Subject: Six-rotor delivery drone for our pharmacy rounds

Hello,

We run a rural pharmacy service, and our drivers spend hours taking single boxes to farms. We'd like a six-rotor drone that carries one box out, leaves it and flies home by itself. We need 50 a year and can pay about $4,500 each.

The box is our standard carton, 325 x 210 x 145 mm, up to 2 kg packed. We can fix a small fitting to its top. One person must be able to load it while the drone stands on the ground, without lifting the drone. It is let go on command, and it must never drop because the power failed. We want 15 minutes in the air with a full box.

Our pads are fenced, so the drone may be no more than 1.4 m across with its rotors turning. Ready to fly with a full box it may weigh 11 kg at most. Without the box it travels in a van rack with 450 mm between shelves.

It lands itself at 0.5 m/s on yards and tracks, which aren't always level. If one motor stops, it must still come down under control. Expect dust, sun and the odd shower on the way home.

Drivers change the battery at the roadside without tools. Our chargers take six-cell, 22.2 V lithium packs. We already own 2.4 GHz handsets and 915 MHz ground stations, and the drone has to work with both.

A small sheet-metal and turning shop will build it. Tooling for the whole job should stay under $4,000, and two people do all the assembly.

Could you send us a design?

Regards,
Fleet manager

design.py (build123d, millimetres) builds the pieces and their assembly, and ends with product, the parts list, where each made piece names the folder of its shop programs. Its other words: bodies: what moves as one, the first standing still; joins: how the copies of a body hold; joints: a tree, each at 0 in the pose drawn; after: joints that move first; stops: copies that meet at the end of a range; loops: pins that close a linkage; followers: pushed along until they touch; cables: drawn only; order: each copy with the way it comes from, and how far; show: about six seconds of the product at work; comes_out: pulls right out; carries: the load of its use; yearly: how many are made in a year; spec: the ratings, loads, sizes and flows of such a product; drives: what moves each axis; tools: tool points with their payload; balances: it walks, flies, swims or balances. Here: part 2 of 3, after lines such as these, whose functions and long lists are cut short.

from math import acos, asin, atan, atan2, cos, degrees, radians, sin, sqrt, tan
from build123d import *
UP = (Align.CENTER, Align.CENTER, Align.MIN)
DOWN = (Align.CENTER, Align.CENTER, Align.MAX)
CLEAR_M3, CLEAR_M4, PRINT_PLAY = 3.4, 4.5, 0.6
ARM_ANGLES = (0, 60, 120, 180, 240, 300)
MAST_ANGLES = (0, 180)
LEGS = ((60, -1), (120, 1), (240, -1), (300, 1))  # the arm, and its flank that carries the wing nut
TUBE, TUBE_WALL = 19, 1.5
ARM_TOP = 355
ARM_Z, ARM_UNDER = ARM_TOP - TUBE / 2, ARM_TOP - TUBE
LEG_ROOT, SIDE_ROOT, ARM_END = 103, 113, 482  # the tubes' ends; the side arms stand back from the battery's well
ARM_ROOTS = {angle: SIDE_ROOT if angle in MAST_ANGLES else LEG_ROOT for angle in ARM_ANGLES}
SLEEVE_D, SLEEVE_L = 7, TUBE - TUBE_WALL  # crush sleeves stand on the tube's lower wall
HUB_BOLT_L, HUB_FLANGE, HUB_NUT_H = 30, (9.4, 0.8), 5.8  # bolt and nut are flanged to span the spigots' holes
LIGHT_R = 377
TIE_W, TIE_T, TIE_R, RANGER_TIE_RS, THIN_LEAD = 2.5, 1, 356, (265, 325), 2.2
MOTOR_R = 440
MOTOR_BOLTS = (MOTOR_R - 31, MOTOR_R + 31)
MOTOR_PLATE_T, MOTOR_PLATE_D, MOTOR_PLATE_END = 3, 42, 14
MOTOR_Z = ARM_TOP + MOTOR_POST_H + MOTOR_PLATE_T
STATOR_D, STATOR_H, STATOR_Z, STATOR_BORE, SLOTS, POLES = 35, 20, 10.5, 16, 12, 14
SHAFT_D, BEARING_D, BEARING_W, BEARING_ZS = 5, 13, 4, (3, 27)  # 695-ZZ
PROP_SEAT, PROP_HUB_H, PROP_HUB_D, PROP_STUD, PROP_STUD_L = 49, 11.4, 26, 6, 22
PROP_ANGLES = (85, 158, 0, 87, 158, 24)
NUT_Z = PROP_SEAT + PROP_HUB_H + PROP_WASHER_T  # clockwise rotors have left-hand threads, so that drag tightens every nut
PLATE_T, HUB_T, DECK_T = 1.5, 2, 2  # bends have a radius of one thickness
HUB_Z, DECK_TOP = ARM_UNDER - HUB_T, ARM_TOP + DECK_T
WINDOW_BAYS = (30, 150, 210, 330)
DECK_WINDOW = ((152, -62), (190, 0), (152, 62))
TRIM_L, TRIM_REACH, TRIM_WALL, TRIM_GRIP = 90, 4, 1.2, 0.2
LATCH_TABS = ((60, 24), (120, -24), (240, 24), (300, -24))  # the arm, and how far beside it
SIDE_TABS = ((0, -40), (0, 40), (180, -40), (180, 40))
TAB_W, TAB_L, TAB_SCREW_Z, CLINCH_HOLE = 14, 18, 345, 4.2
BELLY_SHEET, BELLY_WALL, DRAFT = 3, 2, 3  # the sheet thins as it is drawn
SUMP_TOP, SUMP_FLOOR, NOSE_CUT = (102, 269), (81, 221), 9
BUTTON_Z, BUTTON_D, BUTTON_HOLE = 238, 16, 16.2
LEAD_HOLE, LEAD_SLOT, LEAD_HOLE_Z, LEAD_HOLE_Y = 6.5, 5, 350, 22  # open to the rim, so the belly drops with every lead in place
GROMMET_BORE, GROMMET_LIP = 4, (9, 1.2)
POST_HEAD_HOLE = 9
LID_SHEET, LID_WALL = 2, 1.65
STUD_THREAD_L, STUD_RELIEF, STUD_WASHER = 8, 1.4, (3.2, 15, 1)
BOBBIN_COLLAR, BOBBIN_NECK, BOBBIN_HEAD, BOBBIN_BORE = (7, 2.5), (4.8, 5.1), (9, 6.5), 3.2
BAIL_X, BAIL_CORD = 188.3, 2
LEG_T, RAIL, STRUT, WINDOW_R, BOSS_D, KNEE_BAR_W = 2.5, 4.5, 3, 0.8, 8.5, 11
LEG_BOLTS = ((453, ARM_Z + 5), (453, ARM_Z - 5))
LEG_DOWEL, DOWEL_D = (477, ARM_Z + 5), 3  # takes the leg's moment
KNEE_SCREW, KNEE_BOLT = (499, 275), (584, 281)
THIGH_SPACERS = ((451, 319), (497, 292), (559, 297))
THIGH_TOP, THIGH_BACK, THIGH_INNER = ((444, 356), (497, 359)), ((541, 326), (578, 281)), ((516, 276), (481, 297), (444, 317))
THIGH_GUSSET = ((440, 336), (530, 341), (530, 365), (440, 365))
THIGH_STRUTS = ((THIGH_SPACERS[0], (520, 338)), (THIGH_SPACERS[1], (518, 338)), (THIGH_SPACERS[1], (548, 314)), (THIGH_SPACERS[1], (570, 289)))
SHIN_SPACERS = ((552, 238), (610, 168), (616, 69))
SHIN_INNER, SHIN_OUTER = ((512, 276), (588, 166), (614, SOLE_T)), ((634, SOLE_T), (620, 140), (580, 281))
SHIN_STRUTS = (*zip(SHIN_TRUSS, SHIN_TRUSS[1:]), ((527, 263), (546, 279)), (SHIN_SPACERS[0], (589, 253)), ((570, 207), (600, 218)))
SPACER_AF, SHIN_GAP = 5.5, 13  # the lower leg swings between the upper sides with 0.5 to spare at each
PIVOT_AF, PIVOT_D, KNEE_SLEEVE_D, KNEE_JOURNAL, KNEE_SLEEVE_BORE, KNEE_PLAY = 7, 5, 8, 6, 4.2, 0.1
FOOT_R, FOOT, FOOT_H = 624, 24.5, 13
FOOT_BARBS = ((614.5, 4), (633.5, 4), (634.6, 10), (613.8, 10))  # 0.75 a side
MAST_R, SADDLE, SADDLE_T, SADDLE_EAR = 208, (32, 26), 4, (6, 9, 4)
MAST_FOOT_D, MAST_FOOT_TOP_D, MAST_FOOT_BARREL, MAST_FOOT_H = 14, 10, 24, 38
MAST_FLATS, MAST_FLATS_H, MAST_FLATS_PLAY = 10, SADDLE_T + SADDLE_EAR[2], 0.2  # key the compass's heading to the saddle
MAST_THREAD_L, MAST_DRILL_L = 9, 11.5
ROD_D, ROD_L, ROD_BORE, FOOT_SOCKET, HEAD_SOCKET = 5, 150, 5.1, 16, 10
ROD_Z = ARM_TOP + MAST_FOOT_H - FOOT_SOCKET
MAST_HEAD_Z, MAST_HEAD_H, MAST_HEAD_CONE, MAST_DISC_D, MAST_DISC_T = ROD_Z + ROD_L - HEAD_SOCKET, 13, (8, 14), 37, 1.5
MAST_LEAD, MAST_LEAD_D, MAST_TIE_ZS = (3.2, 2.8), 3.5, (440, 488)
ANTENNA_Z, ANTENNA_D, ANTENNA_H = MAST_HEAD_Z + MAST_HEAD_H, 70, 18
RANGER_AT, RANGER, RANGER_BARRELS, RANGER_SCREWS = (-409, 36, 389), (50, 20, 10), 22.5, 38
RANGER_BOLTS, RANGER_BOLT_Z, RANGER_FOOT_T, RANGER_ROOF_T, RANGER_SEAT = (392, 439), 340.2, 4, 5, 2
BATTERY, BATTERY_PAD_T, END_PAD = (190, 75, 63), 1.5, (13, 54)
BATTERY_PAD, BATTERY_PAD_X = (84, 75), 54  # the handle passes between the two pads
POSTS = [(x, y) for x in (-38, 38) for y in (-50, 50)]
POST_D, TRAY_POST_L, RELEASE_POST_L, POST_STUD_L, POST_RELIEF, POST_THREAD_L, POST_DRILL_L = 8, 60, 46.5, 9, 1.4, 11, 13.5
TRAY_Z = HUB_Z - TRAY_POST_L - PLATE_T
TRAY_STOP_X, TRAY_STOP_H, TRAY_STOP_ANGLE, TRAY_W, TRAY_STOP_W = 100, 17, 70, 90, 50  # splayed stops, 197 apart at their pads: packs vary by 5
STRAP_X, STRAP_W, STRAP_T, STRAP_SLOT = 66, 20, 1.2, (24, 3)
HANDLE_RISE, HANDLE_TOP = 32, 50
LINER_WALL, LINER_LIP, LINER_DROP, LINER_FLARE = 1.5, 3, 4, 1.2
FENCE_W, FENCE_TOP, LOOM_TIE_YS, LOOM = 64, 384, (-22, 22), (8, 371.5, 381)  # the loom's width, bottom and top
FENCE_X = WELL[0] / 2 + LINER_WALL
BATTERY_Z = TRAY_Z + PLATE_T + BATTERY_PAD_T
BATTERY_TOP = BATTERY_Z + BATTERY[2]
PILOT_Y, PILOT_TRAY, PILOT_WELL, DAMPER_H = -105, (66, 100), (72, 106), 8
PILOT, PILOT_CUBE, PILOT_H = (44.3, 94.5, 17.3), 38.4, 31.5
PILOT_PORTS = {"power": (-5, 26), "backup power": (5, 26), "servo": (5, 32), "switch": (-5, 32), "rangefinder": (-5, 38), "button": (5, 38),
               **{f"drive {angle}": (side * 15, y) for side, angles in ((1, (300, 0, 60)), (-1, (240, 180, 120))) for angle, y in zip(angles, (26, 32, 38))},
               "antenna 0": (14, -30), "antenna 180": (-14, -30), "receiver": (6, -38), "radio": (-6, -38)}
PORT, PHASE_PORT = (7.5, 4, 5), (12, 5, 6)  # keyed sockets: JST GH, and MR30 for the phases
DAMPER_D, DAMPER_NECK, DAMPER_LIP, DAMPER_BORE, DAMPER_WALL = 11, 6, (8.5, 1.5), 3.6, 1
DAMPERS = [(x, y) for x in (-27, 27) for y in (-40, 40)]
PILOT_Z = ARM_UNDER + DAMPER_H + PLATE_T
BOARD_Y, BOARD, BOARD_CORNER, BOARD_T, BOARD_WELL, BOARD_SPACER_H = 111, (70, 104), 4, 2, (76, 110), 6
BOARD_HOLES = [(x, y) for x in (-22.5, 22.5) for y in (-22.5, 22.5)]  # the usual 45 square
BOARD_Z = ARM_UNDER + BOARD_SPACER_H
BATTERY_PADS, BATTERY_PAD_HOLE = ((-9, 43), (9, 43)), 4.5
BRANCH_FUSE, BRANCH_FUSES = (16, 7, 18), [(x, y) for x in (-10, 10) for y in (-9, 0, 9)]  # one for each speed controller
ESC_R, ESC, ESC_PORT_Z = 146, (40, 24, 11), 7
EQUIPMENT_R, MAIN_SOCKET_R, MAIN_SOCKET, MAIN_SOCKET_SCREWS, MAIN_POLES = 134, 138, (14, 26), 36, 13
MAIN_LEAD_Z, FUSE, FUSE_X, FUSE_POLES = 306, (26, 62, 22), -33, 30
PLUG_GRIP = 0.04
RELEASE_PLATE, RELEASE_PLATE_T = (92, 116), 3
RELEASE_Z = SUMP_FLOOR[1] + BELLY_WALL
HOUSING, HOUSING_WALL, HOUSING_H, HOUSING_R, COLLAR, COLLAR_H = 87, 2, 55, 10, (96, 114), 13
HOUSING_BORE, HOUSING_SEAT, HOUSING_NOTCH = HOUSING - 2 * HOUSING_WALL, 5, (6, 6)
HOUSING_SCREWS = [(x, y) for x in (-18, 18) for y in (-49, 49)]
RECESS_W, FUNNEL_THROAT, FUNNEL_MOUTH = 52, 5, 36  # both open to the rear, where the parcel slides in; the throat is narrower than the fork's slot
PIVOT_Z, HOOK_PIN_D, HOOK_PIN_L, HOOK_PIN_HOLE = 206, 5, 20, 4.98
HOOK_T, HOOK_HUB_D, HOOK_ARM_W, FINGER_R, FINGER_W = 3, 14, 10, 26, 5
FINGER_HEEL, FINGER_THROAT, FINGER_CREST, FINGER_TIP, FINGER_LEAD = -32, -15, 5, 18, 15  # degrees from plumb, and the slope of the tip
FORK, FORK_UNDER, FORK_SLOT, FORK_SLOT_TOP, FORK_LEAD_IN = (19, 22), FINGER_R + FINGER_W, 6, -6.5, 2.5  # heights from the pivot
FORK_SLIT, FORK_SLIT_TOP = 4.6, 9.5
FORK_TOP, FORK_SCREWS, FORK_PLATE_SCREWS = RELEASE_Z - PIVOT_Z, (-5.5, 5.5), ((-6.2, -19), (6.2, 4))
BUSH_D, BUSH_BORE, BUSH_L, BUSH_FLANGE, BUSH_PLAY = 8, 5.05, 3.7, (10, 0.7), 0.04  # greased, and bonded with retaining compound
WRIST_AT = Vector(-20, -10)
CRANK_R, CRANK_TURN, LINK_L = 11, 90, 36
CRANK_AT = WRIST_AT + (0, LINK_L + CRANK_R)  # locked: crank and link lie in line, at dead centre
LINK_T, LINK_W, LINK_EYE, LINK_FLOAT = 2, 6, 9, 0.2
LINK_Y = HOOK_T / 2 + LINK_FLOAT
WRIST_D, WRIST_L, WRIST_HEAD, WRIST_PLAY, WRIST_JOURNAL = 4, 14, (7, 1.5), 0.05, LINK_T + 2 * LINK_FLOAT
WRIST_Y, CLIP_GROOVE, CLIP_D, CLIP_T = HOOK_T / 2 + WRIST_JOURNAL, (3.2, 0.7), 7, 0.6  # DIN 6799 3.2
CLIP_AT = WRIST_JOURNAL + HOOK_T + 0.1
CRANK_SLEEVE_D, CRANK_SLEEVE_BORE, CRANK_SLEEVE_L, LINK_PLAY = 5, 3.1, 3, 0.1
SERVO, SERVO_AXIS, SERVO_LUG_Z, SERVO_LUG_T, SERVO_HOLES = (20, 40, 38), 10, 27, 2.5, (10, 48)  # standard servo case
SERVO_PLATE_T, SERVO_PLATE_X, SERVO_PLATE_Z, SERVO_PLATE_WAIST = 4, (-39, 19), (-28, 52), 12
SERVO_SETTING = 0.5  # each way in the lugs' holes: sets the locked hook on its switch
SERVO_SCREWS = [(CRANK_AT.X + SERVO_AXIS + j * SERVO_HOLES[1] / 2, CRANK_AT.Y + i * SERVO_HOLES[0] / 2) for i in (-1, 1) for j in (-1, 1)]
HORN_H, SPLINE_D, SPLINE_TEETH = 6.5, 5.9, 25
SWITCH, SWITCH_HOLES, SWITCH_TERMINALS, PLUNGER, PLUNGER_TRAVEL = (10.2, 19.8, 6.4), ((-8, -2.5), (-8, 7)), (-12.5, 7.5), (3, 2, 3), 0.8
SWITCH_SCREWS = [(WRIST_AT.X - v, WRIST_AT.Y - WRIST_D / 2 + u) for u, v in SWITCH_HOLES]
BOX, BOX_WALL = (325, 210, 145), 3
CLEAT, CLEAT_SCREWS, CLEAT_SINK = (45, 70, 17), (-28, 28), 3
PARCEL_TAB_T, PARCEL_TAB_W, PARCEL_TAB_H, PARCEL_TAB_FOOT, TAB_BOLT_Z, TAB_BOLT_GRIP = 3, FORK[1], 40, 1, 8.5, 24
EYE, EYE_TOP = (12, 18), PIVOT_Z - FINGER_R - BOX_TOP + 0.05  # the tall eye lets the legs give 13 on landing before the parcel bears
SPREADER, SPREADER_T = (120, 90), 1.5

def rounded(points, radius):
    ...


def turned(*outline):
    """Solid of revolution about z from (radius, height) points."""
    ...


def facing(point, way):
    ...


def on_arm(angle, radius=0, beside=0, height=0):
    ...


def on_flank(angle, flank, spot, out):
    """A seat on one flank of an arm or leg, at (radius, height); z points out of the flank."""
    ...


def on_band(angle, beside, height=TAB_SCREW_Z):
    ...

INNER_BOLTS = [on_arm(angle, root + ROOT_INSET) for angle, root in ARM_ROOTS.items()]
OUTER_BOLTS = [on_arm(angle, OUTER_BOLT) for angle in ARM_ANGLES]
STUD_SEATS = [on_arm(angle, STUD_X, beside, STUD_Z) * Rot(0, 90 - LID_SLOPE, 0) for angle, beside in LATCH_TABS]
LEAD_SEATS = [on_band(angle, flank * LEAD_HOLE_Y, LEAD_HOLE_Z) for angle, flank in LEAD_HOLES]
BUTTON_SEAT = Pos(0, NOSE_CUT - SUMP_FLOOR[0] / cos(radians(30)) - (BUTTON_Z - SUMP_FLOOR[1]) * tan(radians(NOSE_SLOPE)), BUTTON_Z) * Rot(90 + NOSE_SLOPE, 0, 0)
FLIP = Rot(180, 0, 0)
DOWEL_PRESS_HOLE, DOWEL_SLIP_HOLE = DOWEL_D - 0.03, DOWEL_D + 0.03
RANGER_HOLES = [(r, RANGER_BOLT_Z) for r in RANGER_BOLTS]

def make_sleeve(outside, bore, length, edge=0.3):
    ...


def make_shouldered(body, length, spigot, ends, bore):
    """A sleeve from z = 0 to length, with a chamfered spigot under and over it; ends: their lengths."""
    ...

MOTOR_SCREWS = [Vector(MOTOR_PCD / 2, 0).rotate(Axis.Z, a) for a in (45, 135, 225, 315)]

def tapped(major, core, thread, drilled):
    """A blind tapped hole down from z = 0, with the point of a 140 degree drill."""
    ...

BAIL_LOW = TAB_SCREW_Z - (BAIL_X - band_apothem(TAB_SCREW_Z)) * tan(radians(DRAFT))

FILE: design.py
def make_button_nut():
    with BuildPart() as nut:
        with BuildSketch():
            RegularPolygon(9.5, 6, major_radius=False, rotation=30)
            Circle(BUTTON_D / 2, mode=Mode.SUBTRACT)
        extrude(amount=3)
    return nut.part


# ---- Legs: x is the radius, y the height above the floor

def bar(start, end, width):
    start, end = Vector(start), Vector(end)
    with BuildSketch() as slot:
        SlotCenterPoint((start + end) / 2, end, width)
    return slot.sketch


def make_leg_side(outline, struts, spacers, solid, pivot_hole, lock_hole):
    """Two rails and the knee bar, braced by struts, with a boss at each spacer."""
    knee = bar(KNEE_SCREW, KNEE_BOLT, KNEE_BAR_W)
    braces = [bar(start, end, STRUT) for start, end in struts]
    with BuildSketch() as windows:
        add(outline)
        offset(amount=-RAIL, kind=Kind.INTERSECTION)
        add([knee, solid, *braces], mode=Mode.SUBTRACT)
        with Locations(*spacers):
            Circle(BOSS_D / 2, mode=Mode.SUBTRACT)
    panes = [offset(offset(pane, -WINDOW_R, kind=Kind.INTERSECTION), WINDOW_R) for pane in windows.faces() if pane.area > 25]
    with BuildPart() as side:
        with BuildSketch():
            add([outline, knee])
            with Locations(*spacers):
                Circle(BOSS_D / 2)
            add(panes, mode=Mode.SUBTRACT)
        extrude(amount=LEG_T)
        with Locations(*spacers):
            Hole(CLEAR_M3 / 2)
        with Locations(KNEE_SCREW):
            Hole(pivot_hole / 2)
        with Locations(KNEE_BOLT):
            Hole(lock_hole / 2)
    return side.part


def make_upper_leg_side():
    with BuildSketch() as outline:
        with BuildLine():
            Polyline(THIGH_INNER[2], *THIGH_TOP)
            ThreePointArc(THIGH_TOP[1], *THIGH_BACK)
            Line(THIGH_BACK[1], THIGH_INNER[0])
            ThreePointArc(*THIGH_INNER)
        make_face()
        fillet(outline.vertices().filter_by(lambda v: v.Y > THIGH_INNER[2][1] - 1), 2)
    lattice = make_leg_side(outline.sketch, THIGH_STRUTS, THIGH_SPACERS, rounded(THIGH_GUSSET, 1), CLEAR_M3, CLEAR_M4)
    with BuildPart() as side:
        add(lattice)
        with Locations(*LEG_BOLTS):
            Hole(CLEAR_M3 / 2)
        with Locations(LEG_DOWEL):
            Hole(DOWEL_SLIP_HOLE / 2)
    return side.part


def shin_outline():
    with BuildSketch() as outline:
        with BuildLine():
            ThreePointArc(*SHIN_INNER)
            Line(SHIN_INNER[2], SHIN_OUTER[0])
            ThreePointArc(*SHIN_OUTER)
            Line(SHIN_OUTER[2], SHIN_INNER[0])
        make_face()
        fillet(outline.vertices().group_by(Axis.Y)[0], 1)
    return outline.sketch


def make_lower_leg_side():
    lattice = make_leg_side(shin_outline(), SHIN_STRUTS, SHIN_SPACERS, Pos(FOOT_R, 0) * Rectangle(2 * FOOT, 2 * FOOT_H + 2), PIVOT_D, KNEE_JOURNAL)
    with BuildPart() as side:
        add(lattice)
        with BuildSketch():
            Polygon(*FOOT_BARBS, align=None)
        extrude(amount=LEG_T)
    return side.part


def make_standoff(length):
    with BuildPart() as standoff:
        with BuildSketch():
            RegularPolygon(SPACER_AF / 2, 6, major_radius=False)
        extrude(amount=length)
        Hole(1.5)
    return standoff.part


PIVOT_JOURNAL_L, PIVOT_THREAD = (TUBE - SHIN_GAP + KNEE_PLAY) / 2, (6.5, 8)  # tapped and drilled from both ends


def make_knee_pivot():
    """Screwed fast between the upper sides; the lower sides turn on its journals, and a spanner holds its hexagon."""
    hole = tapped(3, 2.5, *PIVOT_THREAD)
    with BuildPart() as pivot:
        Cylinder((PIVOT_D - KNEE_PLAY) / 2, TUBE, align=UP)
        chamfer(pivot.edges().filter_by(GeomType.CIRCLE), 0.2)
        with BuildSketch(Plane.XY.offset(PIVOT_JOURNAL_L)):
            RegularPolygon(PIVOT_AF / 2, 6, major_radius=False)
        extrude(amount=TUBE - 2 * PIVOT_JOURNAL_L)
        with Locations(FLIP, (0, 0, TUBE)):
            add(hole, mode=Mode.SUBTRACT)
    return pivot.part


KNEE_SLEEVE = (KNEE_SLEEVE_D, SHIN_GAP, KNEE_JOURNAL - KNEE_PLAY, ((TUBE - SHIN_GAP - KNEE_PLAY) / 2,) * 2, KNEE_SLEEVE_BORE)


def make_knee_sleeve():
    """Captive in both lower sides; the wing nut draws the upper sides onto its ends."""
    return make_shouldered(*KNEE_SLEEVE)


def make_foot():
    """Rubber shoe that stretches over the barbs of both sides of the leg, with a grip lug between them."""
    tang = Pos(-FOOT_R, 0) * (shin_outline() + Polygon(*FOOT_BARBS, align=None))
    with BuildPart() as foot:
        with BuildSketch():
            RectangleRounded(FOOT, FOOT, 3)
        extrude(amount=FOOT_H)
        fillet(foot.edges().group_by(Axis.Z)[0], 1.5)
        with BuildSketch(Plane.XY.offset(FOOT_H)):
            RectangleRounded(6, 9, 2)
        extrude(amount=7, taper=2)
        with BuildSketch(Plane.XZ.offset(SHIN_GAP / 2), Plane.XZ.offset(-SHIN_GAP / 2 - LEG_T)):
            add(tang)
        extrude(amount=LEG_T, mode=Mode.SUBTRACT)
    return foot.part


# ---- Masts and rangefinder

def mast_key(play=0):
    """The section of the mast's foot between its two flats."""
    with BuildSketch() as key:
        Circle((MAST_FOOT_D + 3 * play) / 2)
        Rectangle(MAST_FLATS + play, 2 * MAST_FOOT_D, mode=Mode.INTERSECT)
    return key.sketch


def make_mast_saddle():
    """Straddles the arm, and holds the mast's foot by its flats between two ears; z = 0 is the arm's top."""
    key = mast_key(MAST_FLATS_PLAY)
    with BuildPart() as saddle:
        with BuildSketch(Plane.XY.offset(-TUBE)):
            RectangleRounded(*SADDLE, 2)
        extrude(amount=TUBE + SADDLE_T)
        chamfer(saddle.edges().group_by(Axis.Z)[-1], 1.2)
        with Locations((0, 0, SADDLE_T)):
            Box(MAST_FLATS + 2 * SADDLE_EAR[0], *SADDLE_EAR[1:], align=UP)
        fillet(saddle.edges().filter_by(Axis.Y).group_by(Axis.Z)[-1], 3)
        Box(SADDLE[0], TUBE + PRINT_PLAY, TUBE, align=DOWN, mode=Mode.SUBTRACT)
        extrude(key, amount=MAST_FLATS_H, mode=Mode.SUBTRACT)
    return saddle.part


def make_mast_foot():
    """Bolted metal to metal on the arm; the shoulders over its flats keep the saddle down."""
    body = turned((0, 0), (MAST_FOOT_D / 2 - 0.5, 0), (MAST_FOOT_D / 2, 0.5), (MAST_FOOT_D / 2, MAST_FOOT_BARREL), (MAST_FOOT_TOP_D / 2, MAST_FOOT_H), (0, MAST_FOOT_H))
    hole = tapped(3, 2.5, MAST_THREAD_L, MAST_DRILL_L)
    with BuildPart() as foot:
        add(body)
        with GridLocations(MAST_FLATS + MAST_FOOT_D, 0, 2, 1):
            Box(MAST_FOOT_D, MAST_FOOT_D, MAST_FLATS_H, align=UP, mode=Mode.SUBTRACT)
        add(hole, rotation=(180, 0, 0), mode=Mode.SUBTRACT)
        with Locations((0, 0, MAST_FOOT_H)):
            Hole(ROD_BORE / 2, FOOT_SOCKET)
    return foot.part


def make_mast_rod():
    return turned((0, 0), (ROD_D / 2, 0), (ROD_D / 2, ROD_L), (0, ROD_L))


def make_mast_head():
    disc_z = MAST_HEAD_H - MAST_DISC_T
    return turned((ROD_BORE / 2, 0), (MAST_HEAD_CONE[0] / 2, 0), (MAST_HEAD_CONE[1] / 2, disc_z), (MAST_DISC_D / 2, disc_z), (MAST_DISC_D / 2, MAST_HEAD_H),
                  (0, MAST_HEAD_H), (0, HEAD_SOCKET), (ROD_BORE / 2, HEAD_SOCKET))


def make_antenna():
    lens = turned((0, 0), (18, 0), (ANTENNA_D / 2, 6), (ANTENNA_D / 2, 12), (18, ANTENNA_H), (0, ANTENNA_H))
    with BuildPart() as antenna:
        add(lens)
        fillet(antenna.edges().filter_by(GeomType.CIRCLE).group_by(SortBy.RADIUS)[-1], 1.2)
        fillet(antenna.edges().filter_by(GeomType.CIRCLE).sort_by(Axis.Z)[-1], 20)
    return antenna.part


def make_rangefinder():
    """z = 0 is the face that it hangs by."""
    with BuildPart() as case:
        with BuildSketch():
            RectangleRounded(*RANGER[:2], 3)
        extrude(amount=-RANGER[2])
        with GridLocations(RANGER_SCREWS, 0, 2, 1):
            Hole(1.5, 7)
    return case.part


def make_rangefinder_optics():
    barrel = turned((0, 0), (7.5, 0), (11, -26), (9.8, -26), (9.5, -23), (0, -23))
    with BuildPart() as optics:
        with BuildSketch():
            SlotCenterToCenter(RANGER_BARRELS, 18)
        extrude(amount=-3)
        with GridLocations(RANGER_BARRELS, 0, 2, 1):
            add(barrel)
    return optics.part


def make_rangefinder_bracket():
    """Foot on the arm's rear flank, a post behind the motor and a roof over the rangefinder; the origin is under the roof's middle."""
    x, y, z = RANGER_AT
    post, shelf_t = 12, 7
    back, front, flank = -RANGER[0] / 2 - post - 1, RANGER[0] / 2, TUBE / 2 - y
    corner = (Align.MIN, Align.MIN, Align.MIN)
    with BuildPart() as bracket:
        with Locations((back, flank, ARM_UNDER - z)):
            Box(front - back, RANGER_FOOT_T, TUBE, align=corner)
        with Locations((back, flank, ARM_TOP - shelf_t - z)):
            Box(post, RANGER[1] / 2 - flank, shelf_t, align=corner)
        with Locations((back, -RANGER[1] / 2, ARM_TOP - z)):
            Box(post, RANGER[1], z - ARM_TOP, align=corner)
        with Locations((back, -RANGER[1] / 2, 0)):
            Box(front - back, RANGER[1], RANGER_ROOF_T, align=corner)
        fillet(bracket.edges().filter_by(Axis.Z).group_by(Axis.X)[-1], 1.5)
        with Locations(*[(side * RANGER_SCREWS / 2, 0, RANGER_ROOF_T) for side in (-1, 1)]):
            CounterBoreHole(CLEAR_M3 / 2, 3.2, RANGER_ROOF_T - RANGER_SEAT, RANGER_ROOF_T)
        with Locations(*[Plane.XZ * Pos(-r - x, RANGER_BOLT_Z - z) for r in RANGER_BOLTS]):
            Hole(CLEAR_M3 / 2)
    return bracket.part


# ---- Release: the fork's origin is on the hook's pivot; flat pieces have x across the craft and y up

def make_release_plate():
    (left, right), front = SERVO_PLATE_X, -FORK[1] / 2
    with BuildPart() as plate:
        with BuildSketch():
            RectangleRounded(*RELEASE_PLATE, 8)
            with Locations(((left + right) / 2, front - SERVO_PLATE_T / 2)):
                RectangleRounded(right - left + 2, SERVO_PLATE_T + 1, 0.5, mode=Mode.SUBTRACT)
            with Locations((WRIST_AT.X - 6, -3)):
                RectangleRounded(26, 20, 2, mode=Mode.SUBTRACT)
            with GridLocations(0, 62, 1, 2):
                RectangleRounded(60, 20, 6, mode=Mode.SUBTRACT)
        extrude(amount=RELEASE_PLATE_T)
        with Locations(*POSTS, *[(x, 0) for x in FORK_SCREWS]):
            Hole(CLEAR_M4 / 2)
        with Locations(*HOUSING_SCREWS):
            Hole(1.5)
    return plate.part


def make_fork():
    """A slot for the tab, open below and behind, crossed by a slit for the hook; its tapped holes run through into the slit."""
    with BuildPart() as fork:
        with BuildSketch(Plane.XY.offset(-FORK_UNDER)):
            Rectangle(*FORK)
        extrude(amount=FORK_UNDER + FORK_TOP)
        with BuildSketch(Plane.XZ):
            SlotCenterPoint((0, -FORK_UNDER), (0, FORK_SLOT_TOP - FORK_SLOT / 2), FORK_SLOT)
        extrude(amount=FORK[1], both=True, mode=Mode.SUBTRACT)
        chamfer(fork.edges().filter_by(Axis.Y).group_by(Axis.Z)[0].sort_by(Axis.X)[1:3], FORK_LEAD_IN)
        with BuildSketch(Plane.YZ):
            SlotCenterPoint((0, -FORK_UNDER), (0, FORK_SLIT_TOP - FORK_SLIT / 2), FORK_SLIT)
        extrude(amount=FORK[0], both=True, mode=Mode.SUBTRACT)
        with Locations(Plane.XZ):
            Hole(HOOK_PIN_HOLE / 2)
        with Locations(*[(x, 0, FORK_TOP) for x in FORK_SCREWS]):
            Hole(2, FORK_TOP - FORK_SLIT_TOP + FORK_SLIT / 2)
        with Locations(*[facing((x, -FORK[1] / 2, z), (0, -1, 0)) for x, z in FORK_PLATE_SCREWS]):
            Hole(1.5, FORK[1] / 2)
    return fork.part


def plumb(radius, angle):
    return Vector(0, -radius).rotate(Axis.Z, angle)


def make_latch_hook():
    """Hangs on its pivot at the origin; the link draws its back up, and the finger swings out of the tab's eye."""
    outer, lead_in = FINGER_R + FINGER_W, FINGER_R * radians(FINGER_TIP - FINGER_CREST) * tan(radians(FINGER_LEAD))
    throat, heel, chin = plumb(FINGER_R, FINGER_THROAT), plumb(outer, FINGER_HEEL), plumb(outer, FINGER_TIP - 4)
    arm = bar((0, 0), WRIST_AT, HOOK_ARM_W)
    with BuildPart() as hook:
        with BuildSketch():
            with BuildLine():
                Polyline(heel, WRIST_AT, (throat.X, -2), throat)
                RadiusArc(throat, plumb(FINGER_R, FINGER_CREST), -FINGER_R)
                Polyline(plumb(FINGER_R, FINGER_CREST), plumb(FINGER_R + lead_in, FINGER_TIP), plumb(outer - 1, FINGER_TIP), chin)
                RadiusArc(chin, heel, outer)
            make_face()
            fillet([vertices().sort_by_distance(corner)[0] for corner in (throat, heel)], 2)
            add(arm)
            Circle(HOOK_HUB_D / 2)
        extrude(amount=HOOK_T)
        Hole(BUSH_D / 2)
        with Locations(WRIST_AT):
            Hole((WRIST_D + WRIST_PLAY) / 2)
    return hook.part


def make_pin_bush():
    """Stands out of the hook on both sides, and so centres it in the slit."""
    seat = (BUSH_D - BUSH_PLAY) / 2
    return turned((BUSH_BORE / 2, -BUSH_L), (seat - 0.4, -BUSH_L), (seat, 0.4 - BUSH_L), (seat, 0), (BUSH_FLANGE[0] / 2, 0), (BUSH_FLANGE[0] / 2, BUSH_FLANGE[1]),
                  (BUSH_BORE / 2, BUSH_FLANGE[1]))


def make_wrist_pin():
    """The link runs on the journal under the head; an E-clip keeps the shank in the hook, and its end presses the switch."""
    (head, head_t), (groove, groove_w), journal, shank = WRIST_HEAD, CLIP_GROOVE, CRANK_SLEEVE_D / 2, WRIST_D / 2
    return turned((0, -WRIST_L), (shank - 0.4, -WRIST_L), (shank, 0.8 - WRIST_L), (shank, -CLIP_AT - groove_w), (groove / 2, -CLIP_AT - groove_w), (groove / 2, -CLIP_AT),
                  (shank, -CLIP_AT), (shank, -WRIST_JOURNAL), (journal, -WRIST_JOURNAL), (journal, 0), (head / 2, 0), (head / 2, head_t - 0.3), (head / 2 - 0.3, head_t), (0, head_t))


def make_link():
    with BuildPart() as link:
        with BuildSketch():
            Rectangle(LINK_L, LINK_W, align=(Align.MIN, Align.CENTER))
            with Locations((0, 0), (LINK_L, 0)):
                Circle(LINK_EYE / 2)
        extrude(amount=LINK_T)
        with Locations((0, 0), (LINK_L, 0)):
            Hole((CRANK_SLEEVE_D + LINK_PLAY) / 2)
    return link.part


def make_crank_sleeve():
    return make_sleeve(CRANK_SLEEVE_D, CRANK_SLEEVE_BORE, CRANK_SLEEVE_L, 0.2)


def make_servo_plate():
    """Carries servo and switch on the fork's front, and stops the tab with its eye on the hook."""
    (left, right), (low, high), side = SERVO_PLATE_X, SERVO_PLATE_Z, FORK[0] / 2 + 2.5
    outline = rounded(((left, low), (side, low), (side, SERVO_PLATE_WAIST), (right, 2 * SERVO_PLATE_WAIST), (right, high), (left, high)), 2)
    with BuildPart() as plate:
        with BuildSketch():
            add(outline)
            with Locations(CRANK_AT + (SERVO_AXIS, 0)):
                RectangleRounded(SERVO[1] + 0.6, SERVO[0] + 0.6 + 2 * SERVO_SETTING, 0.8, mode=Mode.SUBTRACT)
            with Locations((WRIST_AT.X - 2, 3)):
                RectangleRounded(20, 22, 4, mode=Mode.SUBTRACT)
        extrude(amount=SERVO_PLATE_T)
        with Locations(*FORK_PLATE_SCREWS):
            Hole(CLEAR_M3 / 2)
        with Locations(*SERVO_SCREWS):
            Hole(1.5)
        with Locations(*SWITCH_SCREWS):
            Hole(1)
    return plate.part


SERVO_TOP = SERVO[2] - SERVO_LUG_Z


def make_servo_case():
    """The origin is on the output's axis, in the lugs' underside."""
    with BuildPart() as case:
        with BuildSketch(Plane.XY.offset(-SERVO_LUG_Z)):
            with Locations((0, SERVO_AXIS)):
                RectangleRounded(*SERVO[:2], 1.5)
        extrude(amount=SERVO[2] - 2)
        with BuildSketch():
            with Locations((0, SERVO_AXIS)):
                RectangleRounded(SERVO[0] - 1, 54, 2)
                with GridLocations(*SERVO_HOLES, 2, 2):
                    Circle(2, mode=Mode.SUBTRACT)
        extrude(amount=SERVO_LUG_T)
        Cylinder(7, SERVO_TOP, align=UP)
        with Locations((0, 0, SERVO_TOP)):
            Hole(3.03, 8)
    return case.part


def spline_section():
    return Polygon(*[Vector(SPLINE_D / 2 - 0.3 * (k % 2), 0).rotate(Axis.Z, 180 * k / SPLINE_TEETH) for k in range(2 * SPLINE_TEETH)], align=None)


def make_servo_output():
    with BuildPart() as output:
        Cylinder(3, 7.9, align=DOWN)
        with BuildSketch():
            spline_section()
        extrude(amount=4.5)
        with Locations((0, 0, 4.5)):
            Hole(1.5, 7)
    return output.part


def make_servo_horn():
    """z = 0 is the face that the link runs over; the arm points to -x."""
    with BuildPart() as horn:
        Cylinder(5.5, HORN_H, align=DOWN)
        with BuildSketch():
            SlotCenterPoint((-CRANK_R / 2, 0), (0, 0), 7.5)
        extrude(amount=-4)
        with BuildSketch(Plane.XY.offset(-HORN_H)):
            spline_section()
        extrude(amount=3.5, mode=Mode.SUBTRACT)
        CounterBoreHole(1.6, 3.1, 2)
        with Locations((-CRANK_R, 0)):
            Hole(1.5)
    return horn.part


def make_latch_switch():
    """The origin is over the tip of the pressed plunger, which points to +x; z = 0 lies on the servo plate."""
    (x, low), (_, high) = SWITCH_HOLES
    with BuildPart() as switch:
        with Locations((x + 2.2, (low + high) / 2)):
            Box(*SWITCH, align=DOWN)
        with Locations((0, 0, -SWITCH[2] / 2)):
            Box(*[size + 0.1 for size in PLUNGER], align=(Align.MAX, Align.CENTER, Align.CENTER), mode=Mode.SUBTRACT)
        with Locations((SWITCH_TERMINALS[0], (low + high) / 2, -SWITCH[2] / 2)):
            with GridLocations(0, SWITCH_TERMINALS[1], 1, 3):
                Box(3.5, 0.6, 3)
        with Locations(*SWITCH_HOLES):
            Hole(1.15)
    return switch.part


def make_switch_plunger():
    """Drawn pressed in by the wrist pin; x = 0 is its tip."""
    with BuildPart() as plunger:
        Box(*PLUNGER, align=(Align.MAX, Align.CENTER, Align.CENTER))
    return plunger.part


def make_release_housing():
    """z = 0 bears on the belly. A recess lets the cleat rise on landing, and a funnel leads the tab from the rear into the fork."""
    roof, funnel_top = PIVOT_Z - FORK_UNDER - SUMP_FLOOR[1], PIVOT_Z + FORK_SLOT_TOP - SUMP_FLOOR[1]
    throat, rear, floor = (FORK[1] + PRINT_PLAY) / 2, HOUSING / 2, Plane.XY.offset(-HOUSING_H)
    with BuildSketch(floor) as recess:
        with Locations((0, HOUSING_WALL)):
            Rectangle(RECESS_W, HOUSING)
    with BuildSketch(floor) as funnel:
        Polygon((FUNNEL_THROAT / 2, throat), (FUNNEL_THROAT / 2, throat + 3), (FUNNEL_MOUTH / 2, rear), (-FUNNEL_MOUTH / 2, rear), (-FUNNEL_THROAT / 2, throat + 3),
                (-FUNNEL_THROAT / 2, throat), align=None)
    with BuildPart() as room:
        with BuildSketch():
            RectangleRounded(HOUSING_BORE, HOUSING_BORE, HOUSING_R - HOUSING_WALL)
        extrude(amount=HOUSING_WALL - HOUSING_H)
        with Locations(floor):
            Box(RECESS_W + 2 * HOUSING_WALL, HOUSING, HOUSING_H + roof + HOUSING_WALL, align=UP, mode=Mode.SUBTRACT)
        for shift in (-1, 1):
            extrude(Pos(shift * 1.1 * HOUSING_WALL, 0) * funnel.sketch, amount=HOUSING_H + funnel_top + HOUSING_WALL, dir=(0, 0, 1), mode=Mode.SUBTRACT)
        extrude(funnel.sketch, amount=HOUSING_H + funnel_top + HOUSING_WALL, dir=(0, 0, 1), mode=Mode.SUBTRACT)
    with BuildPart() as housing:
        with BuildSketch():
            RectangleRounded(HOUSING, HOUSING, HOUSING_R)
        extrude(amount=-HOUSING_H)
        fillet(housing.edges().group_by(Axis.Z)[0], 1.5)
        with BuildSketch():
            RectangleRounded(*COLLAR, 8)
        collar = extrude(amount=-COLLAR_H, mode=Mode.PRIVATE)
        add(collar.chamfer(2, None, collar.edges().group_by(Axis.Z)[0]))
        add(room.part, mode=Mode.SUBTRACT)
        extrude(recess.sketch, amount=HOUSING_H + roof, dir=(0, 0, 1), mode=Mode.SUBTRACT)
        extrude(funnel.sketch, amount=HOUSING_H + funnel_top, dir=(0, 0, 1), mode=Mode.SUBTRACT)
        with Locations((-HOUSING_WALL, 0, roof)):
            Box(FORK[0] + PRINT_PLAY + 2 * HOUSING_WALL, 2 * throat, HOUSING_WALL, align=UP, mode=Mode.SUBTRACT)
        with Locations((0, -rear, -HOUSING_H)):
            Box(HOUSING_NOTCH[0], 2 * HOUSING_WALL, HOUSING_NOTCH[1], align=UP, mode=Mode.SUBTRACT)
        with Locations(*POSTS):
            Hole(POST_HEAD_HOLE / 2, 1)
        with Locations(*[Pos(x, y, -COLLAR_H) * FLIP for x, y in HOUSING_SCREWS]):
            CounterBoreHole(CLEAR_M3 / 2, 3.25, COLLAR_H - HOUSING_SEAT, COLLAR_H)
    return housing.part


# ---- Parcel: z = 0 is the carton's top

def make_carton():
    """End-loading carton, open at the back."""
    with BuildPart() as carton:
        Box(*BOX, align=DOWN)
        fillet(carton.edges().filter_by(Axis.X).group_by(Axis.Y)[0], BOX_WALL)
        with Locations((0, BOX_WALL, -BOX_WALL)):
            Box(BOX[0] - 2 * BOX_WALL, BOX[1], BOX[2] - 2 * BOX_WALL, align=DOWN, mode=Mode.SUBTRACT)
        with Locations(*[(0, y) for y in CLEAT_SCREWS]):
            Hole(CLEAR_M4 / 2, 2 * BOX_WALL)
    return carton.part


def make_carton_flap():
    with BuildPart() as flap:
        Box(BOX[0] - 2 * BOX_WALL, BOX_WALL, BOX[2] - 2 * BOX_WALL, align=DOWN)
    return flap.part

def make_parcel_cleat():
    """Hollowed from below, with a slot for the tab; its screws and the cross bolt are sunk."""
    with BuildPart() as cleat:
        with BuildSketch():
            RectangleRounded(*CLEAT[:2], 2)
        extrude(amount=CLEAT[2])
        chamfer(cleat.edges().group_by(Axis.Z)[-1], 0.8)
        Box(PARCEL_TAB_T + PRINT_PLAY, PARCEL_TAB_W + PRINT_PLAY, CLEAT[2], align=UP, mode=Mode.SUBTRACT)
        chamfer(cleat.faces().sort_by(Axis.Z)[-1].inner_wires()[0].edges(), 0.8)
        with BuildSketch():
            with GridLocations(26, 41, 2, 2):
                RectangleRounded(13, 23, 3)
        extrude(amount=CLEAT[2] - 3, mode=Mode.SUBTRACT)
        with Locations(*[(0, y, CLEAT[2]) for y in CLEAT_SCREWS]):
            CounterBoreHole(CLEAR_M4 / 2, 4.25, CLEAT_SINK)
        with Locations(*[facing((side * CLEAT[0] / 2, 0, TAB_BOLT_Z), (side, 0, 0)) for side in (-1, 1)]):
            CounterBoreHole(CLEAR_M4 / 2, 5.75, (CLEAT[0] - TAB_BOLT_GRIP) / 2, CLEAT[0] / 2)
    return cleat.part


def make_parcel_tab():
    """Its eye is flat on top and wider than the hook, so the parcel needn't be pushed quite home."""
    with BuildPart() as tab:
        with BuildSketch():
            with Locations((0, (PARCEL_TAB_FOOT + PARCEL_TAB_H) / 2)):
                RectangleRounded(PARCEL_TAB_W, PARCEL_TAB_H - PARCEL_TAB_FOOT, 3)
            with Locations((0, EYE_TOP - EYE[1] / 2)):
                RectangleRounded(*EYE, 1.5, mode=Mode.SUBTRACT)
        extrude(amount=PARCEL_TAB_T)
        with Locations((0, TAB_BOLT_Z)):
            Hole(CLEAR_M4 / 2)
    return tab.part


def make_parcel_spreader():
    with BuildPart() as spreader:
        with BuildSketch():
            RectangleRounded(*SPREADER, 10)
            with GridLocations(64, 0, 2, 1):
                RectangleRounded(32, 60, 8, mode=Mode.SUBTRACT)
        extrude(amount=SPREADER_T)
        with Locations(*[(0, y) for y in CLEAT_SCREWS]):
            Hole(CLEAR_M4 / 2)
    return spreader.part


# ---- Bought electrics, standing on z = 0

def make_case(size, edge):
    with BuildPart() as case:
        Box(*size, align=UP)
        fillet(case.edges().filter_by(Axis.Z), edge)
        chamfer(case.edges().group_by(Axis.Z)[-1], edge / 3)
    return case.part


def make_battery():
    with BuildPart() as battery:
        Box(*BATTERY, align=UP)
        fillet(battery.edges().filter_by(Axis.X), 3)
    return battery.part


def make_battery_strap():
    low, high = TRAY_Z - BATTERY_Z, BATTERY[2]
    with BuildPart() as strap:
        with BuildSketch(Plane.YZ):
            with Locations((0, (low + high) / 2)):
                RectangleRounded(BATTERY[1] + 2 * STRAP_T, high - low + 2 * STRAP_T, STRAP_T + 0.1)
                Rectangle(BATTERY[1], high - low, mode=Mode.SUBTRACT)
        extrude(amount=STRAP_W / 2, both=True)
    return strap.part


def make_battery_handle():
    """A webbing loop, sewn shut and stuck round the pack's middle; its bight stands out of the well."""
    side, top = BATTERY[1] / 2, BATTERY[2]
    bight = Polygon((side, 0), (side, top), (HANDLE_TOP / 2, top + HANDLE_RISE), (-HANDLE_TOP / 2, top + HANDLE_RISE), (-side, top), (-side, 0), align=None)
    return make_band(Plane.YZ, bight, STRAP_T, STRAP_W)


def socket(size):
    """The room of a keyed socket, down from z = 0."""
    width, height, depth = size
    with BuildPart() as room:
        Box(*size, align=DOWN)
        with Locations((0, height / 2)):
            Box(width / 4, 1, depth, align=DOWN)
    return room.part


def make_speed_controller():
    body, port = make_case(ESC, 2), socket(PHASE_PORT)
    with BuildPart() as controller:
        add(body)
        with Locations((-2, 0, ESC[2])):
            with GridLocations(0, 3.6, 1, 6):
                Box(20, 1.8, 3, align=DOWN, mode=Mode.SUBTRACT)
        with Locations(Plane((-ESC[0] / 2, 0, ESC_PORT_Z), (0, -1, 0), (-1, 0, 0))):
            add(port, mode=Mode.SUBTRACT)
    return controller.part


def make_autopilot():
    carrier, cube, port = make_case(PILOT, 3), make_case((PILOT_CUBE, PILOT_CUBE, PILOT_H), 3), socket(PORT)
    with BuildPart() as autopilot:
        add([carrier, cube])
        with Locations(*[(*spot, PILOT[2]) for spot in PILOT_PORTS.values()]):
            add(port, mode=Mode.SUBTRACT)
    return autopilot.part


def make_radio(size, whip, spot):
    body, port = make_case(size, 2), socket(PORT)
    with BuildPart() as radio:
        add(body)
        with Locations((0, size[1] / 2 - 6, size[2])):
            Cylinder(whip / 2, 34 - size[2], align=UP)
        with Locations((*spot, size[2])):
            add(port, mode=Mode.SUBTRACT)
    return radio.part


def make_current_sensor():
    body = make_case((16, 24, HUB_Z - MAIN_LEAD_Z + 10), 2)
    with BuildPart() as sensor:
        add(body)
        with Locations(Plane.YZ * Pos(0, HUB_Z - MAIN_LEAD_Z)):
            Hole(5)
    return sensor.part


def make_main_socket():
    with BuildPart() as socket:
        with BuildSketch():
            RectangleRounded(*MAIN_SOCKET, 1.5)
        extrude(amount=-16)
        with BuildSketch():
            RectangleRounded(MAIN_SOCKET[0] + 4, MAIN_SOCKET_SCREWS + 8, 3)
            with GridLocations(0, MAIN_SOCKET_SCREWS, 1, 2):
                Circle(1.6, mode=Mode.SUBTRACT)
        extrude(amount=2.5)
        with Locations((0, 0, 2.5)):
            Box(MAIN_SOCKET[0] - 2.5, MAIN_SOCKET[1] - 2.5, 10, align=DOWN, mode=Mode.SUBTRACT)
    return socket.part


def make_main_plug():
    grip = make_case((*MAIN_SOCKET, 11), 1.5)
    with BuildPart() as plug:
        add(grip)
        Box(MAIN_SOCKET[0] - 2.5 + PLUG_GRIP, MAIN_SOCKET[1] - 2.5, 9.5, align=DOWN)
    return plug.part


def make_damper():
    """Hollow ball with a neck and a lip at each end, buttoned through hub plate and tray; z = 0 is the plate's top."""
    (lip, lip_t), neck, bore, belly = DAMPER_LIP, DAMPER_NECK / 2, DAMPER_BORE / 2, DAMPER_D / 2
    low, high, middle = -HUB_T, DAMPER_H + PLATE_T, DAMPER_H / 2
    with BuildPart() as damper:
        with BuildSketch(Plane.XZ):
            with BuildLine():
                Polyline((bore, 1), (bore, low - lip_t), (neck, low - lip_t), (lip / 2, low), (neck, low), (neck, 0), (lip / 2, 0))
                ThreePointArc((lip / 2, 0), (belly, middle), (lip / 2, DAMPER_H))
                Polyline((lip / 2, DAMPER_H), (neck, DAMPER_H), (neck, high), (lip / 2, high), (neck, high + lip_t), (bore, high + lip_t), (bore, DAMPER_H - 1))
                ThreePointArc((bore, DAMPER_H - 1), (belly - DAMPER_WALL, middle), (bore, 1))
            make_face()
        revolve(axis=Axis.Z)
    return damper.part


def make_main_fuse():
    return make_case(FUSE, 3)


def make_branch_fuse():
    return make_case(BRANCH_FUSE, 1)


def make_grommet():
    """z = 0 is the belly's outside."""
    (lip, lip_t), bore, inside = GROMMET_LIP, GROMMET_BORE / 2, -BELLY_WALL
    return turned((bore, lip_t), (lip / 2 - 0.6, lip_t), (lip / 2, 0), (LEAD_HOLE / 2, 0), (LEAD_HOLE / 2, inside), (lip / 2, inside), (lip / 2 - 0.6, inside - lip_t), (bore, inside - lip_t))


def make_edge_trim():
    """The origin is in the middle of the sheet's edge."""
    with BuildPart() as trim:
        with BuildSketch(Plane.XZ):
            with Locations(((TRIM_WALL - TRIM_REACH) / 2, 0)):
                RectangleRounded(TRIM_REACH + TRIM_WALL, DECK_T + 2 * TRIM_WALL, 0.8)
            Rectangle(TRIM_REACH, DECK_T - TRIM_GRIP, align=(Align.MAX, Align.CENTER), mode=Mode.SUBTRACT)
        extrude(amount=TRIM_L / 2, both=True)
    return trim.part


def make_band(plane, bundle, thickness=TIE_T, width=TIE_W):
    """A cable tie or strap drawn round this section, without its head or seam"""
    outside = offset(bundle, thickness)
    with BuildPart() as band:
        with BuildSketch(plane):
            add(outside)
            add(bundle, mode=Mode.SUBTRACT)
        extrude(amount=width / 2, both=True)
    return band.part


def make_arm_tie():
    side, low = TUBE / 2, -TUBE / 2 - THIN_LEAD
    return make_band(Plane.YZ, Polygon((side, side), (-side, side), (-side, -side), (-THIN_LEAD / 2, low), (THIN_LEAD / 2, low), (side, -side), align=None))


def make_mast_tie():
    return make_band(Plane.XY, bar((0, 0), (MAST_LEAD_D, 0), ROD_D))


def make_loom_tie():
    """Through two slots of the liner's fence and round the loom; x = 0 is the fence's outside."""
    width, low, high = LOOM
    return make_band(Plane.XZ, Pos((width - LINER_WALL) / 2, 0) * Rectangle(width + LINER_WALL, high - low))


# ---- Standard parts

def make_screw(d, length, head_d, head_h, crown):
    with BuildPart() as screw:
        Cylinder(head_d / 2, head_h, align=UP)
        fillet(screw.edges().sort_by(Axis.Z)[-1], crown)
        Cylinder(d / 2, length, align=DOWN)
        with BuildSketch(Plane.XY.offset(head_h)):
            RegularPolygon(d / 3, 6, major_radius=False)
        extrude(amount=-0.6 * head_h, mode=Mode.SUBTRACT)
    return screw.part


def make_cap_screw(d, length):
    return make_screw(d, length, {2: 3.8, 3: 5.5, 4: 7}[d], d, d / 10)


def make_button_screw(d, length):
    return make_screw(d, length, 1.9 * d, 0.55 * d, 0.45 * d)


def make_lock_nut(d):
    flats, height = {3: (5.5, 2.4), 4: (7, 3.2)}[d]
    with BuildPart() as nut:
        with BuildSketch():
            RegularPolygon(flats / 2, 6, major_radius=False)
        extrude(amount=height)
        Cylinder(flats / 2 - 0.2, d + 1, align=UP)
        Hole(d / 2)
    return nut.part


def make_hub_bolt():
    flange_d, flange_t = HUB_FLANGE
    screw = make_button_screw(4, HUB_BOLT_L)
    with BuildPart() as bolt:
        Cylinder(flange_d / 2, flange_t, align=UP)
        add(screw)
    return bolt.part


def make_hub_nut():
    flange_d, flange_t = HUB_FLANGE
    body = make_lock_nut(4)
    with BuildPart() as nut:
        Cylinder(flange_d / 2, flange_t, align=UP)
        with Locations((0, 0, flange_t)):
            add(body)
        Hole(2)
    return nut.part


def make_wing_nut():
    with BuildPart() as nut:
        with BuildSketch(Plane.XZ):
            Polygon((2.5, 1.8), (7.5, 4.8), (10, 9.2), (6.8, 10.4), (2.5, 5.2), align=None)
            mirror(about=Plane.YZ)
        extrude(amount=0.8, both=True)
        Cone(4, 3.2, 5.2, align=UP)
        Hole(2)
    return nut.part


def make_washer(bore, outside, thickness):
    return turned((bore / 2, 0), (outside / 2, 0), (outside / 2, thickness), (bore / 2, thickness))


def make_e_clip():
    with BuildPart() as clip:
        with BuildSketch():
            Circle(CLIP_D / 2)
            Circle(CLIP_GROOVE[0] / 2, mode=Mode.SUBTRACT)
            Rectangle(CLIP_D, 2.8, align=(Align.MIN, Align.CENTER), mode=Mode.SUBTRACT)
        extrude(amount=CLIP_T)
    return clip.part


def make_clinch_nut():
    return turned((1.5, -0.9), (CLINCH_HOLE / 2, -0.9), (CLINCH_HOLE / 2, 0), (3.15, 0), (3.15, 1.5), (1.5, 1.5))


def make_dowel(d, length):
    end = d / 10
    return turned((0, 0), (d / 2 - end, 0), (d / 2, end), (d / 2, length - end), (d / 2 - end, length), (0, length))


# ---- Where each copy stands; a fastener's z points the way it comes from

def raised(places, height):
    return [place * Pos(0, 0, height) for place in places]


def behind(places, grip):
    """The seats of the nuts on screws that clamp this much."""
    return [place * Pos(0, 0, -grip) * FLIP for place in places]


MOTORS = [on_arm(angle, MOTOR_R, 0, MOTOR_Z) for angle in ARM_ANGLES]
ROTORS = [motor * Rot(0, 0, parked - angle) for motor, angle, parked in zip(MOTORS, ARM_ANGLES, PROP_ANGLES)]
MASTS = [on_arm(angle, MAST_R) for angle in MAST_ANGLES]
THIGH_OUT, SHIN_OUT = TUBE / 2 + LEG_T, SHIN_GAP / 2 + LEG_T
FRONT = Rot(90, 0, 0)
ACROSS = Pos(0, 0, PIVOT_Z) * FRONT  # the hook's plane
PLATE_SEAT = ACROSS * Pos(0, 0, FORK[1] / 2)
REARWARD = Rot(0, 180, 90)  # on a seat in that plane: z to the rear, x up
SERVO_SEAT = PLATE_SEAT * Pos(CRANK_AT.X, CRANK_AT.Y, SERVO_PLATE_T + SERVO_LUG_T) * REARWARD
HORN_SEAT = SERVO_SEAT * Pos(0, 0, SERVO_TOP + 1 + HORN_H)
CRANK_PIN_SEAT = HORN_SEAT * Pos(-CRANK_R, 0, 0)
WRIST_SEAT = ACROSS * Pos(WRIST_AT) * REARWARD
SWITCH_SEAT = PLATE_SEAT * Pos(WRIST_AT.X, WRIST_AT.Y - WRIST_D / 2) * Rot(0, 0, 90)
HUB_BOLTS = INNER_BOLTS + OUTER_BOLTS
MAIN_SEAT = on_arm(150, MAIN_SOCKET_R, 0, DECK_TOP)
PLUS_LEAD_FROM, PLUS_LEAD_TO = (MAIN_SEAT * Pos(0, -MAIN_POLES / 2, -DECK_TOP)).position, Vector(BATTERY_PADS[0]) + (0, BOARD_Y)
PLUS_LEAD_WAY = PLUS_LEAD_TO - PLUS_LEAD_FROM

AT = {
    "Hub plate": [Pos(0, 0, HUB_Z)],
    "Clinch nut": [*behind([on_band(*tab) for tab in LATCH_TABS + SIDE_TABS], BELLY_WALL + HUB_T), *[Pos(x, y + BOARD_Y, HUB_Z) * FLIP for x, y in BOARD_HOLES]],
    "Deck": [Pos(0, 0, ARM_TOP)],
    "Mast arm": [on_arm(0, 0, 0, ARM_Z)],
    "Rangefinder arm": [on_arm(180, 0, 0, ARM_Z)],
    "Leg arm": [on_arm(angle, 0, 0, ARM_Z) for angle, _ in LEGS],
    "Root bush": [on_arm(angle, root, 0, ARM_Z) * Rot(0, -90, 0) for angle, root in ARM_ROOTS.items()],
    "Crush sleeve": raised(HUB_BOLTS, ARM_TOP - SLEEVE_L),
    "Slim sleeve": [*raised(MASTS, ARM_TOP - SLEEVE_L), *[on_flank(180, -1, spot, TUBE / 2 - SLEEVE_L) for spot in RANGER_HOLES],
                    *[on_flank(angle, -1, spot, TUBE / 2 - SLEEVE_L) for angle, _ in LEGS for spot in LEG_BOLTS]],
    "Hub bolt": raised(HUB_BOLTS, DECK_TOP),
    "Well liner": [Pos(0, 0, DECK_TOP)],
    "Arm cap": [on_arm(angle, ARM_END, 0, ARM_Z) for angle in MAST_ANGLES],
    "Arm plug": [on_arm(angle, ARM_END, 0, ARM_Z) for angle, _ in LEGS],
    "White light": [on_arm(angle, LIGHT_R, 0, ARM_UNDER) * FLIP for angle in MAST_ANGLES],
    "Blue light": [on_arm(angle, LIGHT_R, 0, ARM_UNDER) * FLIP for angle, _ in LEGS],
    "Motor post": [on_arm(angle, r, 0, ARM_TOP) for angle in ARM_ANGLES for r in MOTOR_BOLTS],
    "Motor plate": raised(MOTORS, -MOTOR_PLATE_T),
    "Motor plate screw": [on_arm(angle, r, 0, MOTOR_Z) for angle in ARM_ANGLES for r in MOTOR_BOLTS],
    "Motor screw": behind([motor * Pos(spot) for motor in MOTORS for spot in MOTOR_SCREWS], MOTOR_PLATE_T),
    "Motor base": MOTORS,
    "Motor stator": raised(MOTORS, STATOR_Z),
    "Motor winding": raised(MOTORS, STATOR_Z),
    "Motor bearing": [motor * Pos(0, 0, z) for motor in MOTORS for z in BEARING_ZS],
    "Motor shaft": ROTORS,
    "Motor bell": ROTORS[0::2],
    "Left-hand motor bell": ROTORS[1::2],
    "Motor magnets": raised(ROTORS, STATOR_Z),
    "Anticlockwise propeller": raised(ROTORS[0::2], PROP_SEAT),
    "Clockwise propeller": raised(ROTORS[1::2], PROP_SEAT),
    "Propeller washer": raised(ROTORS, PROP_SEAT + PROP_HUB_H),
    "Propeller nut": raised(ROTORS[0::2], NUT_Z),
    "Left-hand propeller nut": raised(ROTORS[1::2], NUT_Z),
    "Upper leg side": [on_arm(angle, 0, y) * FRONT for angle, _ in LEGS for y in (LEG_T - THIGH_OUT, THIGH_OUT)],
    "Lower leg side": [on_arm(angle, 0, y) * FRONT for angle, _ in LEGS for y in (LEG_T - SHIN_OUT, SHIN_OUT)],
    "Leg dowel": [on_flank(angle, 1, LEG_DOWEL, -THIGH_OUT) for angle, _ in LEGS],
    "Leg bolt": [on_flank(angle, -flank, spot, THIGH_OUT) for angle, flank in LEGS for spot in LEG_BOLTS],
    "Long spacer": [on_flank(angle, 1, spot, -TUBE / 2) for angle, _ in LEGS for spot in THIGH_SPACERS],
    "Short spacer": [on_flank(angle, 1, spot, -SHIN_GAP / 2) for angle, _ in LEGS for spot in SHIN_SPACERS],
    "Knee pivot": [on_flank(angle, 1, KNEE_SCREW, -TUBE / 2) for angle, _ in LEGS],
    "Upper leg screw": [on_flank(angle, flank, spot, THIGH_OUT) for angle, _ in LEGS for flank in (-1, 1) for spot in THIGH_SPACERS],
    "Lower leg screw": [on_flank(angle, flank, spot, SHIN_OUT) for angle, _ in LEGS for flank in (-1, 1) for spot in SHIN_SPACERS],
    "Knee screw": [on_flank(angle, flank, KNEE_SCREW, THIGH_OUT) for angle, _ in LEGS for flank in (-1, 1)],
    "Knee sleeve": [on_flank(angle, 1, KNEE_BOLT, -SHIN_GAP / 2) for angle, _ in LEGS],
    "Knee bolt": [on_flank(angle, -flank, KNEE_BOLT, THIGH_OUT) for angle, flank in LEGS],
    "Knee washer": [on_flank(angle, flank, KNEE_BOLT, THIGH_OUT) for angle, flank in LEGS],
    "Wing nut": [on_flank(angle, flank, KNEE_BOLT, THIGH_OUT + 0.5) * Rot(0, 0, 70 if angle == 300 else 0) for angle, flank in LEGS],
    "Foot": [on_arm(angle, FOOT_R) for angle, _ in LEGS],
    "Mast saddle": raised(MASTS, ARM_TOP),
    "Mast foot": raised(MASTS, ARM_TOP),
    "Mast bolt": behind(raised(MASTS, ARM_UNDER), 0),
    "Mast rod": raised(MASTS, ROD_Z),
    "Mast head": raised(MASTS, MAST_HEAD_Z),
    "Antenna": raised(MASTS, ANTENNA_Z),
    "Rangefinder bracket": [Pos(RANGER_AT)],
    "Rangefinder": [Pos(RANGER_AT)],
    "Rangefinder optics": raised([Pos(RANGER_AT)], -RANGER[2]),
    "Rangefinder screw": [Pos(RANGER_AT) * Pos(side * RANGER_SCREWS / 2, 0, RANGER_SEAT) for side in (-1, 1)],
    "Bracket bolt": [on_flank(180, 1, spot, TUBE / 2) for spot in RANGER_HOLES],
    "Tray post": [Pos(x, y, TRAY_Z + PLATE_T) for x, y in POSTS],
    "Release post": [Pos(x, y, TRAY_Z - RELEASE_POST_L) for x, y in POSTS],
    "Tray post screw": [Pos(x, y, ARM_UNDER) for x, y in POSTS],
    "Release post screw": [Pos(x, y, RELEASE_Z) * FLIP for x, y in POSTS],
    "Battery tray": [Pos(0, 0, TRAY_Z)],
    "Battery pad": [on_arm(angle, BATTERY_PAD_X, 0, TRAY_Z + PLATE_T) for angle in (0, 180)],
    "Battery end pad": [on_arm(angle, TRAY_STOP_X, 0, TRAY_Z) * Rot(0, -TRAY_STOP_ANGLE, 0) * Pos(TRAY_STOP_H - END_PAD[0] / 2, 0, PLATE_T) for angle in (0, 180)],
    "Battery": [Pos(0, 0, BATTERY_Z)],
    "Battery strap": [Pos(x, 0, BATTERY_Z) for x in (-STRAP_X, STRAP_X)],
    "Battery handle": [Pos(0, 0, BATTERY_Z)],
    "Main fuse": [Pos(FUSE_X, 0, BATTERY_TOP)],
    "Main socket": [MAIN_SEAT],
    "Main plug": raised([MAIN_SEAT], 2.5),
    "Socket screw": [MAIN_SEAT * Pos(0, side * MAIN_SOCKET_SCREWS / 2, 2.5) for side in (-1, 1)],
    "Current sensor": [Location(Plane(PLUS_LEAD_FROM + PLUS_LEAD_WAY * 0.62 + (0, 0, HUB_Z), PLUS_LEAD_WAY, (0, 0, -1)))],
    "Damper": [Pos(x, y + PILOT_Y, ARM_UNDER) for x, y in DAMPERS],
    "Autopilot tray": [Pos(0, PILOT_Y, PILOT_Z - PLATE_T)],
    "Autopilot": [Pos(0, PILOT_Y, PILOT_Z)],
    "Board spacer": [Pos(x, y + BOARD_Y, ARM_UNDER) for x, y in BOARD_HOLES],
    "Power board": [Pos(0, BOARD_Y, BOARD_Z)],
    "Board screw": [Pos(x, y + BOARD_Y, BOARD_Z + BOARD_T) for x, y in BOARD_HOLES],
    "Branch fuse": [Pos(x, y + BOARD_Y, BOARD_Z + BOARD_T) for x, y in BRANCH_FUSES],
    "Edge trim": [on_arm(bay, DECK_WINDOW[0][0], 0, ARM_TOP + DECK_T / 2) for bay in WINDOW_BAYS],
    "Arm tie": [*[on_arm(angle, TIE_R, 0, ARM_Z) for angle in ARM_ANGLES], *[on_arm(180, r, 0, ARM_Z) * Rot(-90, 0, 0) for r in RANGER_TIE_RS]],
    "Mast tie": [mast * Pos(0, 0, z) * Rot(0, 0, degrees(atan2(flank * MAST_LEAD[1], MAST_LEAD[0]))) for mast, flank in zip(MASTS, (-1, 1)) for z in MAST_TIE_ZS],
    "Loom tie": [on_arm(angle, FENCE_X, y, (LOOM[1] + LOOM[2]) / 2) for angle in (0, 180) for y in LOOM_TIE_YS],
    "Speed controller": [on_arm(angle, ESC_R, 0, DECK_TOP) for angle in ARM_ANGLES],
    "Receiver": [on_arm(330, EQUIPMENT_R, 0, DECK_TOP)],
    "Telemetry radio": [on_arm(210, EQUIPMENT_R, 0, DECK_TOP)],
    "Belly": [Location()],
    "Belly screw": [on_band(*tab) for tab in SIDE_TABS],
    "Grommet": LEAD_SEATS,
    "Arming button": [BUTTON_SEAT],
    "Button nut": behind([BUTTON_SEAT], BELLY_WALL),
    "Lid gasket": [Pos(0, 0, DECK_TOP)],
    "Lid": [Location()],
    "Lid stud": STUD_SEATS,
    "Stud washer": behind(STUD_SEATS, LID_WALL),
    "Stud nut": behind(STUD_SEATS, LID_WALL + STUD_WASHER[2]),
    "Lid bail": [on_arm(angle, BAIL_X, beside, BAIL_LOW) * Rot(0, 90, 0) for angle, beside in LATCH_TABS],
    "Latch button": [on_band(*tab) for tab in LATCH_TABS],
    "Latch screw": raised([on_band(*tab) for tab in LATCH_TABS], BOBBIN_HEAD[1]),
    "Release plate": [Pos(0, 0, RELEASE_Z)],
    "Fork": [Pos(0, 0, PIVOT_Z)],
    "Fork screw": [Pos(x, 0, RELEASE_Z + RELEASE_PLATE_T) for x in FORK_SCREWS],
    "Latch hook": raised([ACROSS], -HOOK_T / 2),
    "Pin bush": raised([ACROSS], HOOK_T / 2),
    "Hook pin": raised([ACROSS * FLIP], FORK[1] / 2 - HOOK_PIN_L),
    "Wrist pin": raised([WRIST_SEAT], WRIST_Y),
    "Wrist clip": raised([WRIST_SEAT], WRIST_Y - CLIP_AT - CLIP_T - 0.05),
    "Servo plate": [PLATE_SEAT],
    "Servo plate screw": [PLATE_SEAT * Pos(*spot, SERVO_PLATE_T) for spot in FORK_PLATE_SCREWS],
    "Servo case": [SERVO_SEAT],
    "Servo output": raised([SERVO_SEAT], SERVO_TOP),
    "Servo screw": [PLATE_SEAT * Pos(*spot, SERVO_PLATE_T + SERVO_LUG_T) for spot in SERVO_SCREWS],
    "Servo horn": [HORN_SEAT],
    "Horn screw": raised([HORN_SEAT], -2),
    "Crank sleeve": [CRANK_PIN_SEAT],
    "Crank washer": raised([CRANK_PIN_SEAT], CRANK_SLEEVE_L),
    "Crank screw": raised([CRANK_PIN_SEAT], CRANK_SLEEVE_L + 0.5),
    "Link": raised([WRIST_SEAT], LINK_Y),
    "Latch switch": [SWITCH_SEAT],
    "Switch plunger": raised([SWITCH_SEAT], -SWITCH[2] / 2),
    "Switch washer": behind([SWITCH_SEAT * Pos(spot) for spot in SWITCH_HOLES], SWITCH[2]),
